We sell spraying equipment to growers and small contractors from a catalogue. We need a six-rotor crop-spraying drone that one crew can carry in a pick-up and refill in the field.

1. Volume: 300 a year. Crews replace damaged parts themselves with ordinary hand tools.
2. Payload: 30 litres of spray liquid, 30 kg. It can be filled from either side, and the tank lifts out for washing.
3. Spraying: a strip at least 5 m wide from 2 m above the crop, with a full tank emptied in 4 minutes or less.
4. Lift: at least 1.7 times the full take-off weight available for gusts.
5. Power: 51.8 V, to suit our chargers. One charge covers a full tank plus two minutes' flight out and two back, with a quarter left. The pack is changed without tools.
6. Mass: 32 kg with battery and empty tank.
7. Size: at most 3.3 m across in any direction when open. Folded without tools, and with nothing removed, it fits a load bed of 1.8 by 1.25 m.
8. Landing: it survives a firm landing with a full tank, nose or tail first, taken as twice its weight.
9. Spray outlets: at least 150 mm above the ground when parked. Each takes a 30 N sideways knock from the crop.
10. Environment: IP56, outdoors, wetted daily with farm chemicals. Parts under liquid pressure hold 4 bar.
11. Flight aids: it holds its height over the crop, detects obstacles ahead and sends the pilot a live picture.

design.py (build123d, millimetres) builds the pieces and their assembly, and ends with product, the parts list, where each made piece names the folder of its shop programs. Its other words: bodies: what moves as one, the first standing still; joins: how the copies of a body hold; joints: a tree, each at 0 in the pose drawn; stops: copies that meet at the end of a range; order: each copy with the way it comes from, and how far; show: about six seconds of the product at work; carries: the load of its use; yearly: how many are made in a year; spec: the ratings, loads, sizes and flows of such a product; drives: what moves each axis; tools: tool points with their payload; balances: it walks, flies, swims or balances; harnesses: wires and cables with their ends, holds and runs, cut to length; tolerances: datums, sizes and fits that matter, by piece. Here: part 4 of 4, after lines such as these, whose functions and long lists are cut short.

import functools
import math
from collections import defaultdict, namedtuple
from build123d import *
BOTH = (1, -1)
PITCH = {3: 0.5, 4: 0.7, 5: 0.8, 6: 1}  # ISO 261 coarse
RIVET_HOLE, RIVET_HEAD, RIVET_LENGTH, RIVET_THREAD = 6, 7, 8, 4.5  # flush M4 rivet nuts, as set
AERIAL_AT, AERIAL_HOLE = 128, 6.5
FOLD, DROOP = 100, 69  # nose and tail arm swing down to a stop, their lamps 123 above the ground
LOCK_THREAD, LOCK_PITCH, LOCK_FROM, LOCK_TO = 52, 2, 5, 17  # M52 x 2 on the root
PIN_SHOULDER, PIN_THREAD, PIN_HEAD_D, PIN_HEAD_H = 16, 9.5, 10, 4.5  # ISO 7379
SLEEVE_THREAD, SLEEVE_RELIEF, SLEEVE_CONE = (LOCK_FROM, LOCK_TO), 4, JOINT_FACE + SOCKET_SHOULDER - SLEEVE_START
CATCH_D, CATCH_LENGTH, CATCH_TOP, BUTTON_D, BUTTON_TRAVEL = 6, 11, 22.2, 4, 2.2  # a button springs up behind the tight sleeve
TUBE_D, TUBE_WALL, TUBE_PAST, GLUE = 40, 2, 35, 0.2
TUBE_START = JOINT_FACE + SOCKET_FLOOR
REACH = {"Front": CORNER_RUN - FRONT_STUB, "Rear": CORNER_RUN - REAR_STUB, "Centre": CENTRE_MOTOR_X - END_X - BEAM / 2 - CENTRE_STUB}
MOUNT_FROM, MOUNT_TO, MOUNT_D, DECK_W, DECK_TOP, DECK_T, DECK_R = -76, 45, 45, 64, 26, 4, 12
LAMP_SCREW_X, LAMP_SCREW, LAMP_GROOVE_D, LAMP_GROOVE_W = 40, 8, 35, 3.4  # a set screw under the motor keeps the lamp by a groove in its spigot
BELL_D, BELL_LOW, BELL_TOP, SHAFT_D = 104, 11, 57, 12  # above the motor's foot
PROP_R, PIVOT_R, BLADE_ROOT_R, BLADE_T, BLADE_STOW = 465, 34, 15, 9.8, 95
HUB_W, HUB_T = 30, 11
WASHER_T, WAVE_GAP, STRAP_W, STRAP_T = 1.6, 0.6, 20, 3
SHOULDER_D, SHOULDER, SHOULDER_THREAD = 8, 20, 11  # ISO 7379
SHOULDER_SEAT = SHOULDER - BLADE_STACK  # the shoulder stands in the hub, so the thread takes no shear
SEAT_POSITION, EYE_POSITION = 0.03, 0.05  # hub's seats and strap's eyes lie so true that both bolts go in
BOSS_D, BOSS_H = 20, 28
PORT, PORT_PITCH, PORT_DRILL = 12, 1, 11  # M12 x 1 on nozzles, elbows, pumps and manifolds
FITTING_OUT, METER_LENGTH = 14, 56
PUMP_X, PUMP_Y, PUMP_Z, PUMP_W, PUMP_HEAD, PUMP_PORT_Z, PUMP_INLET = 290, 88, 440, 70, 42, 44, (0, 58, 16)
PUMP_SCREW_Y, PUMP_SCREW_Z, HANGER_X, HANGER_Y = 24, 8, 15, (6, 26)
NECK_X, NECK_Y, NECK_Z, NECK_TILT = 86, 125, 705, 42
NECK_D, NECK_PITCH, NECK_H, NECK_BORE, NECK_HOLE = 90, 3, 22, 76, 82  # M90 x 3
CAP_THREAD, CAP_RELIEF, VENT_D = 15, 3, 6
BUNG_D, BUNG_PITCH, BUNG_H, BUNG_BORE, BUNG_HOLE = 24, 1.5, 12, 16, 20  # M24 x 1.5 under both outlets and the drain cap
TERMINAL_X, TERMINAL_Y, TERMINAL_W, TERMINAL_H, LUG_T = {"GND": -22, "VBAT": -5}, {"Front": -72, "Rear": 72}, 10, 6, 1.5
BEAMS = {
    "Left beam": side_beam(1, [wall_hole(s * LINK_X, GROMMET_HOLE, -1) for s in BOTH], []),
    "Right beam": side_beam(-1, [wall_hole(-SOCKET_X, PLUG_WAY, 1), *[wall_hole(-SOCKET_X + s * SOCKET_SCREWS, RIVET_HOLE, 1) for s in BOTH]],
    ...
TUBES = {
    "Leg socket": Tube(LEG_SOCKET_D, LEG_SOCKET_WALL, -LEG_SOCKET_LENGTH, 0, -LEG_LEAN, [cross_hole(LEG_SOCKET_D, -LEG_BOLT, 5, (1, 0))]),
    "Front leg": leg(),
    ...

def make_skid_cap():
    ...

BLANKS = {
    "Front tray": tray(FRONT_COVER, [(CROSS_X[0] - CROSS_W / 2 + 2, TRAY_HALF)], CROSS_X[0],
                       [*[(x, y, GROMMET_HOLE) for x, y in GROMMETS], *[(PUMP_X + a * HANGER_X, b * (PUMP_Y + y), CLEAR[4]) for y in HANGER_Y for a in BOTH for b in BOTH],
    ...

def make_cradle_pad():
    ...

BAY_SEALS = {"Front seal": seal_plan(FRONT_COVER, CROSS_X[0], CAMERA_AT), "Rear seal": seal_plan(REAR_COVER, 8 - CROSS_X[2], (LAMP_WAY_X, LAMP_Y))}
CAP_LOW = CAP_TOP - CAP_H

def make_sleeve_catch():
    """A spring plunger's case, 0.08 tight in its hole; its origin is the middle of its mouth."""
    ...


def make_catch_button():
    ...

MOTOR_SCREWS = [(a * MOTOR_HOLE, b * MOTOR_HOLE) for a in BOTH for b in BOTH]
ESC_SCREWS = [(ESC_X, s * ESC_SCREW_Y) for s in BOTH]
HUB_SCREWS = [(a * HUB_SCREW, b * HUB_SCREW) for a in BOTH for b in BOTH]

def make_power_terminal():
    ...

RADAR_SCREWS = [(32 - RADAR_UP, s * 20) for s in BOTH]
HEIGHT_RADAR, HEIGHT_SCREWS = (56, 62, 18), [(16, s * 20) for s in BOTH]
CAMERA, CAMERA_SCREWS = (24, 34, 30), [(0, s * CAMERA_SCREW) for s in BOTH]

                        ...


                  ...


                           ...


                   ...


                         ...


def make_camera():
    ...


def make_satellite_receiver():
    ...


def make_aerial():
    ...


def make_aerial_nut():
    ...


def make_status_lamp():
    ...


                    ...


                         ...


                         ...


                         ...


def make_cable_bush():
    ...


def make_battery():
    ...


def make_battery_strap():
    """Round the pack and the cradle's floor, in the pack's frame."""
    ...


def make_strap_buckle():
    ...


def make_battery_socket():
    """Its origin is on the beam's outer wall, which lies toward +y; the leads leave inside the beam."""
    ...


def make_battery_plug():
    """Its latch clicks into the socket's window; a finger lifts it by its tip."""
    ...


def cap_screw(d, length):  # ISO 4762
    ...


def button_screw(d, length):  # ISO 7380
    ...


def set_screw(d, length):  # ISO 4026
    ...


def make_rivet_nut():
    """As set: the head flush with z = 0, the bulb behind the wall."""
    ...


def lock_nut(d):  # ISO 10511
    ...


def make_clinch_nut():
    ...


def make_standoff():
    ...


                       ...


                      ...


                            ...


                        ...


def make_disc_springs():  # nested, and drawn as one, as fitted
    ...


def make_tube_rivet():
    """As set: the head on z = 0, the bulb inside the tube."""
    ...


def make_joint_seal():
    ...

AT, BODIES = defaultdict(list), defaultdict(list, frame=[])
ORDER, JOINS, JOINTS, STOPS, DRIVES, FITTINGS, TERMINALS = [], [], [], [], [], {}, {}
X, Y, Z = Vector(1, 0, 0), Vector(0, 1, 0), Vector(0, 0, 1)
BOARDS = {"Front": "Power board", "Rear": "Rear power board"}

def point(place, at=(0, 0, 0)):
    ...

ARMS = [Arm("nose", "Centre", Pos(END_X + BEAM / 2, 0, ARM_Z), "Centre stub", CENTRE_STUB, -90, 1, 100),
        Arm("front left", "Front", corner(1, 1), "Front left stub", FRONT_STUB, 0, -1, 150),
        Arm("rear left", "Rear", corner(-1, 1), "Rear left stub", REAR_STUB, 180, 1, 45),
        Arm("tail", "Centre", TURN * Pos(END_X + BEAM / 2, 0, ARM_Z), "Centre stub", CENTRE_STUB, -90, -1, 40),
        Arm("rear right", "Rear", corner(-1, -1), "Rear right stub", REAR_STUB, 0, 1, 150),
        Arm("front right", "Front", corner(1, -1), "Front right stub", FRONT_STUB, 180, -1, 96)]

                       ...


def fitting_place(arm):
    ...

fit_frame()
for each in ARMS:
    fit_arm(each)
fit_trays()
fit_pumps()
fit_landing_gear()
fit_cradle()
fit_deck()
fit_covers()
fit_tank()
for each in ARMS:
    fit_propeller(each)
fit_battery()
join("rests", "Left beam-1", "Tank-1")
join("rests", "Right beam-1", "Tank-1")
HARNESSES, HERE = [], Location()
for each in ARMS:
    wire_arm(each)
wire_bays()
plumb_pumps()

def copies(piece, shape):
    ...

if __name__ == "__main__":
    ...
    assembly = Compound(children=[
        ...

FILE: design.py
        *copies("Damping pad", make_damping_pad()),  # Damping pad
        *copies("Radio", make_radio()),  # Radio
        *copies("Satellite receiver", make_satellite_receiver()),  # Satellite receiver
        *copies("Aerial", make_aerial()),  # Aerial
        *copies("Aerial nut", make_aerial_nut()),  # Aerial nut
        *copies("Camera", make_camera()),  # Camera
        *copies("Obstacle radar", make_obstacle_radar()),  # Obstacle radar
        *copies("Radome", make_radome()),  # Radome
        *copies("Height radar", make_height_radar()),  # Height radar
        *copies("Status lamp", make_status_lamp()),  # Status lamp
        *copies("Battery", make_battery()),  # Battery
        *copies("Battery socket", make_battery_socket()),  # Battery socket
        *copies("Battery plug", make_battery_plug()),  # Battery plug
        *copies("Battery strap", make_battery_strap()),  # Battery strap
        *copies("Strap buckle", make_strap_buckle()),  # Strap buckle
        *copies("Cradle pad", make_cradle_pad()),  # Cradle pad
        *copies("Power terminal", make_power_terminal()),  # Power terminal
        *copies("Grommet", make_grommet()),  # Grommet
        *copies("Coax grommet", make_coax_grommet()),  # Coax grommet
        *copies("Oval grommet", make_oval_grommet()),  # Oval grommet
        *copies("Wide grommet", make_wide_grommet()),  # Wide grommet
        *copies("Cable bush", make_cable_bush()),  # Cable bush
        *copies("Skid cap", make_skid_cap()),  # Skid cap
        *copies("Hinge pin", make_hinge_pin()),  # Hinge pin
        *copies("Disc springs", make_disc_springs()),  # Disc springs
        *copies("Sleeve catch", make_sleeve_catch()),  # Sleeve catch
        *copies("Catch button", make_catch_button()),  # Catch button
        *copies("Tube rivet", make_tube_rivet()),  # Tube rivet
        *copies("Joint seal", make_joint_seal()),  # Joint seal
        *copies("Blade bolt", make_blade_bolt()),  # Blade bolt
        *copies("Friction washer", make_friction_washer()),  # Friction washer
        *copies("Wave washer", make_wave_washer()),  # Wave washer
        *copies("Rivet nut", make_rivet_nut()),  # Rivet nut
        *copies("Clinch nut", make_clinch_nut()),  # Clinch nut
        *copies("Standoff", make_standoff()),  # Standoff
        *copies("Lamp screw", set_screw(3, LAMP_SCREW)),  # Lamp screw
        *copies("Screw M3x6", cap_screw(3, 6)),  # Screw M3x6
        *copies("Screw M3x8", cap_screw(3, 8)),  # Screw M3x8
        *copies("Screw M3x10", cap_screw(3, 10)),  # Screw M3x10
        *copies("Bolt M3x16", cap_screw(3, 16)),  # Bolt M3x16
        *copies("Bolt M3x30", cap_screw(3, 30)),  # Bolt M3x30
        *copies("Bolt M3x40", cap_screw(3, 40)),  # Bolt M3x40
        *copies("Screw M4x10", cap_screw(4, 10)),  # Screw M4x10
        *copies("Screw M4x12", cap_screw(4, 12)),  # Screw M4x12
        *copies("Screw M4x16", cap_screw(4, 16)),  # Screw M4x16
        *copies("Screw M4x35", cap_screw(4, 35)),  # Screw M4x35
        *copies("Bolt M4x30", cap_screw(4, 30)),  # Bolt M4x30
        *copies("Bolt M4x40", cap_screw(4, 40)),  # Bolt M4x40
        *copies("Leg bolt", cap_screw(5, 45)),  # Leg bolt
        *copies("Button screw", button_screw(4, 10)),  # Button screw
        *copies("Nut M3", lock_nut(3)),  # Nut M3
        *copies("Nut M4", lock_nut(4)),  # Nut M4
        *copies("Nut M5", lock_nut(5)),  # Nut M5
    ])


# ---------------------------------------------------------------- product

def thread(male, d, start, end, pitch=None):
    return {"male": male, "d": d, "pitch": pitch or PITCH[d], "from": list(start), "to": list(end)}


def tapped(d, places, z0, z1):
    return [thread(False, d, (x, y, z0), (x, y, z1)) for x, y in places]


def made(material, finish, *names, **more):
    return {name: {"folder": name.lower().replace(" ", "_"), "material": material, "finish": finish, **more} for name in names}


def bought(name, material, finish, grams, threads=None):
    return {"bought": name, "material": material, "finish": finish, "grams": grams, **({"threads": threads} if threads else {})}


ALLOY, BLACK, PLASTIC = "aluminium 6061-T6", "#1b1c20 anodised", "#1a1b1e plastic"
A2 = {"material": "stainless steel 304", "finish": "stainless steel"}
MOTOR = "brushless outrunner motor 9620, 110 rpm/V, 51.8 V"
PUMP = "diaphragm pump 5 L/min with built-in 3 bar bypass valve, brushless motor and controller, 44-61 V 60 W"  # six tips pass 4.7 L/min at 3 bar
NOZZLE = "flat fan spray nozzle 110-02 with diaphragm check valve and bayonet cap"
OBSTACLE_RADAR = "24 GHz obstacle radar, CAN, 12 V 2 W"
CATCH = "smooth press-in spring plunger 6 x 11 with 4 mm pin"
STRAP = "25 mm webbing strap with cam buckle"
PIECES = {
    **made(ALLOY, BLACK, *BEAMS, *TUBES, "Brace", "Hinge socket", "Droop stop", "Arm collar", "Motor mount", "Drop clamp", "Propeller hub", "Blade strap", "Stem head"),

    **made(ALLOY, BLACK, "Hinge root", threads=[thread(True, LOCK_THREAD, (LOCK_TO, 0, 0), (LOCK_FROM, 0, 0), LOCK_PITCH)]),
    **made(ALLOY, BLACK, "Lock sleeve", threads=[thread(False, LOCK_THREAD, *[(x, 0, 0) for x in SLEEVE_THREAD], LOCK_PITCH)]),
    **made("phosphor bronze", "bronze", "Friction shoe"),
    **made("aluminium 5052-H32", BLACK, *BLANKS),
    **made("PA6-GF30", PLASTIC, "Skid tee", "Brace tee", "Wide yoke", "Narrow yoke"),
    **made("PA6", PLASTIC, "Hose clip"),
    **made("PA12", PLASTIC, "Battery guide"),
    **made("ASA", "#f7df1a plastic", "Front cover", "Rear cover"),
    **made("HDPE", "#f1f1f5 plastic", "Tank"),
    **made("HDPE", "#f1f1f5 plastic", "Filler neck", threads=[thread(True, NECK_D, (0, 0, NECK_H), (0, 0, 0), NECK_PITCH)]),
    **made("HDPE", "#f1f1f5 plastic", "Tank bung", threads=[thread(True, BUNG_D, (0, 0, BUNG_H), (0, 0, 0), BUNG_PITCH)]),
    **made("PP", PLASTIC, "Filler cap", threads=[thread(False, NECK_D, (0, 0, CAP_LOW), (0, 0, CAP_LOW + CAP_THREAD), NECK_PITCH)]),
    **made("foam", "black rubber", "Cap gasket", *BAY_SEALS),  # closed-cell EPDM
    **made("acetal (POM)", PLASTIC, "Manifold"),
    **made("FR4", "black plastic", *BOARDS.values(), "Regulator board"),
    **{f"{kind} arm tube": bought(f"carbon fibre tube 40 x 36, cut to {reach + TUBE_PAST - TUBE_START:.0f} and drilled", "carbon fibre", "#23252b plastic", round(0.37 * reach))
       for kind, reach in REACH.items()},
    "Motor stator": bought(MOTOR, "aluminium", BLACK, 360, tapped(4, MOTOR_SCREWS, 0, 9)),
    "Motor winding": bought(MOTOR, "copper", "copper", 170),
    "Motor bell": bought(MOTOR, "aluminium", BLACK, 260, tapped(4, HUB_SCREWS, BELL_TOP, BELL_TOP - 8)),
    "Motor bearing": bought(MOTOR, "steel", "steel", 11),
    "Speed controller": bought("potted sensorless speed controller 58.8 V 150 A", "aluminium", BLACK, 150, tapped(3, ESC_SCREWS, DECK_TOP, DECK_TOP + 8)),
    "Arm lamp": bought("LED arm lamp for 40 mm tube, 12 V 1 W", "PC", "#e4e2e6 plastic", 22),
    "CCW blade": bought("36 inch folding propeller blade, anticlockwise", "carbon-filled nylon", "#3a4150 plastic", 125),
    "CW blade": bought("36 inch folding propeller blade, clockwise", "carbon-filled nylon", "#3a4150 plastic", 125),
    "Nozzle body": bought(NOZZLE, "acetal (POM)", PLASTIC, 30, [thread(True, PORT, (0, 0, BOSS_H + 8), (0, 0, BOSS_H - 4), PORT_PITCH)]),
    "Nozzle cap": bought(NOZZLE, "acetal (POM)", "#f6c51c plastic", 10),
    "Nozzle elbow": bought("push-in swivel elbow 6 mm, M12x1 female with captive EPDM seal", "acetal (POM)", PLASTIC, 8, [thread(False, PORT, (0, 0, 0), (0, 0, 9), PORT_PITCH)]),
    "Pump elbow": bought("push-in swivel elbow 8 mm, M12x1 female with captive EPDM seal", "acetal (POM)", PLASTIC, 9, [thread(False, PORT, (0, 0, 0), (0, 0, 9), PORT_PITCH)]),
    "Hose splitter": bought("push-in Y fitting 8-6-6 mm with mounting eye", "acetal (POM)", PLASTIC, 11),
    "Hose fitting": bought("push-in straight fitting 8 mm, M12x1 with captive EPDM seal", "acetal (POM)", PLASTIC, 6, [thread(True, PORT, (0, 0, 0), (0, 0, -8), PORT_PITCH)]),
    "Flow meter": bought("turbine flow meter 0.45-8 L/min, 5 V, M12x1 with captive EPDM seal", "acetal (POM)", PLASTIC, 35, [thread(True, PORT, (0, 0, 0), (0, 0, -8), PORT_PITCH)]),
    "Pump": bought(PUMP, "PA6", PLASTIC, 520, [thread(True, PORT, (0, -PUMP_HEAD - 8, PUMP_PORT_Z), (0, -PUMP_HEAD, PUMP_PORT_Z), PORT_PITCH),
                                               *[thread(False, 4, *[(a * x, b * PUMP_SCREW_Y, PUMP_SCREW_Z) for x in (PUMP_W / 2, PUMP_W / 2 - 10)]) for a in BOTH for b in BOTH]]),
    "Pump rotor": bought(PUMP, "steel", "steel", 165),
    "Tank outlet": bought("self-sealing 12 mm hose elbow with 50 mesh strainer, M24x1.5 union nut and captive EPDM seal", "PP", "#e6e6e6 plastic", 22,
                          [thread(False, BUNG_D, (2, 0, 0), (BUNG_H, 0, 0), BUNG_PITCH)]),
    "Drain cap": bought("drain cap M24x1.5 with captive EPDM seal", "PP", PLASTIC, 5, [thread(False, BUNG_D, (0, 0, 2), (0, 0, BUNG_H), BUNG_PITCH)]),
    "Flight controller": bought("flight controller with inertial sensors, barometer, CAN and two supply inputs, 12 V 4 W", "aluminium", BLACK, 87),
    "Damping pad": bought("self-adhesive damping pad", "foam", "grey plastic", 2),
    "Radio": bought("2.4 GHz control and video radio, 12 V 3 W", "aluminium", BLACK, 70),
    "Satellite receiver": bought("RTK satellite receiver on its stand, CAN, 5 V 0.5 W", "ABS", PLASTIC, 50),
    "Aerial": bought("2.4 GHz bulkhead whip aerial", "ABS", PLASTIC, 10, [thread(True, AERIAL_HOLE - 0.1, (0, 0, 0), (0, 0, 5), 0.7)]),
    "Aerial nut": bought("SMA bulkhead nut 1/4-36", "brass", "brass", 1, [thread(False, AERIAL_HOLE - 0.1, (0, 0, 0), (0, 0, 2.5), 0.7)]),
    "Camera": bought("sealed 120 degree camera, 12 V 2 W", "ABS", PLASTIC, 40, tapped(3, CAMERA_SCREWS, 0, 8)),
    "Obstacle radar": bought(OBSTACLE_RADAR, "aluminium", BLACK, 105, tapped(3, RADAR_SCREWS, 0, 8)),
    "Radome": bought(OBSTACLE_RADAR, "PC", "#6f6c70 plastic", 12),
    "Height radar": bought("24 GHz height radar, CAN, 12 V 2 W", "aluminium", BLACK, 90, tapped(3, HEIGHT_SCREWS, 0, 8)),
    "Status lamp": bought("8 mm panel LED, 2 V 20 mA", "PC", "#e8401c plastic", 2),
    "Battery": bought("lithium polymer pack 14S 51.8 V 30 Ah with slow 300 A fuse, protection board, thermistor and CAN gauge", "PC", "#4a4c52 plastic", 9100),
    "Battery socket": bought("sealed anti-spark panel socket 60 V 300 A with two signal contacts and leads", "PA6", PLASTIC, 70),
    "Battery plug": bought("sealed, latching anti-spark battery plug 60 V 300 A with two signal contacts", "PA6", "#e9b21a plastic", 50),
    "Battery strap": {**bought(STRAP, "fabric", "black cloth", 26), "flexible": True},
    "Strap buckle": bought(STRAP, "zinc", "black paint", 30),
    "Cradle pad": bought("self-adhesive EPDM foam strip 12 x 5, 200 long", "foam", "black rubber", 2),
    "Power terminal": bought("tinned board terminal with M5 stud and 16 pins, 160 A", "brass", "steel", 7, [thread(True, 5, (0, 0, TERMINAL_H), (0, 0, TERMINAL_H + 10))]),
    "Grommet": bought("grommet 14 x 18 x 2", "rubber EPDM", "black rubber", 1),
    "Coax grommet": bought("grommet 4 x 8 x 2", "rubber EPDM", "black rubber", 0.5),
    "Oval grommet": bought("oval grommet 24 x 42 x 2", "rubber EPDM", "black rubber", 2),
    "Wide grommet": bought("grommet 24 x 28 x 2", "rubber EPDM", "black rubber", 1.5),
    "Vent valve": bought("snap-in duckbill vent valve 6 mm", "rubber EPDM", "black rubber", 0.3),
    "Hinge pin": bought("shoulder screw ISO 7379 6 x 16 (M5)", "stainless steel", "stainless steel", 7, [thread(True, 5, (0, 0, -PIN_SHOULDER), (0, 0, -PIN_SHOULDER - PIN_THREAD))]),
    "Disc springs": bought("five nested disc spring washers DIN 2093 15 x 6.2 x 0.7", "stainless spring steel 301", "stainless steel", 4),
    "Sleeve catch": bought(CATCH, "stainless steel", "stainless steel", 1.3),
    "Catch button": bought(CATCH, "stainless steel", "stainless steel", 0.7),
    "Tube rivet": {**bought("sealed blind rivet ISO 16585 4 x 12", "stainless steel", "stainless steel", 1.2), "set": True},
    "Rivet nut": {**bought("knurled blind rivet nut M4, countersunk", "stainless steel", "stainless steel", 1, tapped(4, [(0, 0)], RIVET_THREAD - RIVET_LENGTH, -RIVET_LENGTH)), "set": True},
    "Cable bush": bought("slit cable bush 11 x 24 x 10", "rubber EPDM", "black rubber", 3),
    "Skid cap": bought("tube ferrule 25 mm", "rubber EPDM", "black rubber", 12),
    "Blade bolt": bought("shoulder screw ISO 7379 8 x 20 (M6)", "stainless steel", "stainless steel", 15, [thread(True, 6, (0, 0, -SHOULDER), (0, 0, -SHOULDER - SHOULDER_THREAD))]),
    **{name: {"bought": "ISO4762 " + name.split()[1], **A2} for name in AT if name.startswith(("Screw M", "Bolt M"))},
    **{f"Nut M{d}": {"bought": f"ISO10511 M{d}", **A2} for d in (3, 4, 5)},
    **{name: {"bought": size, **A2} for name, size in {
        "Leg bolt": "ISO4762 M5x45", "Button screw": "ISO7380 M4x10", "Lamp screw": f"ISO4026 M3x{LAMP_SCREW}",
        "Wave washer": "DIN137 M8", "Clinch nut": "CLINCH M4", "Standoff": "STANDOFF M3x8"}.items()},
    "Joint seal": {"bought": "ORING 49.5x1.5"},
    "Friction washer": {"bought": "NYLON M8"},
}

SPRAYING = {arm.name + " rotor": 1440 * arm.sense for arm in ARMS} | {"left pump": 1440, "right pump": 1440}
PARKED = {name: SPRAYING.get(name, 0) + value for joint in JOINTS for name, value in joint.get("after", {}).items()}
RELEASED = {arm.name + " catch": BUTTON_TRAVEL for arm in ARMS}


def folded(kind, angle):
    return {arm.name + " fold": angle for arm in ARMS if arm.kind == kind}


def pivot_fits(z, position):
    return {"features": [{"at": [s * PIVOT_R, 0, z], "d": SHOULDER_D, "position": position} for s in BOTH]}


product = {
    "name": "Six-rotor crop-spraying drone, 30 litres",
    "yearly": 300,
    "pieces": PIECES,
    "bodies": dict(BODIES),
    "joins": JOINS,
    "joints": JOINTS,
    "stops": STOPS,
    "drives": DRIVES,
    "tools": [{"on": "Tank-1", "at": point(HERE, (NECK_X, 0, 480)), "payload_kg": 30}],
    "carries": [{"on": ["Tank-1"], "newtons": 300}],
    "balances": True,
    "harnesses": HARNESSES,
    "order": ORDER,
    "tolerances": {"Propeller hub": pivot_fits(HUB_T - SHOULDER_SEAT / 2, SEAT_POSITION), "Blade strap": pivot_fits(STRAP_T / 2, EYE_POSITION)},
    "show": [{"light": True, "seconds": 0.3}, {"move": SPRAYING, "seconds": 3, "steady": True}, {"move": RELEASED, "seconds": 0.2}, {"move": PARKED, "seconds": 1},
             {"move": folded("Rear", FOLD) | folded("Centre", DROOP), "seconds": 1}, {"move": folded("Front", FOLD - 2), "seconds": 1}],
    "spec": {"grams": 38000,
             "volts": 51.8, "ip": 56,  # foam seals shut both bays against their covers, and the boards are varnished
             "loads": [{"on": "Motor mount-3", "newtons": 220, "way": [0, 0, 1]}, {"in": "Manifold-1", "bar": 4}],  # a rotor's peak thrust; the pumps' pressure
             "flows": [{"of": "water", "bar": 4, "in": point(meter_place("Front"), Z * (METER_LENGTH - 2)), "out": point(fitting_place(ARMS[0]), Z * (FITTING_OUT - 2)), "bore": 5}]},
}
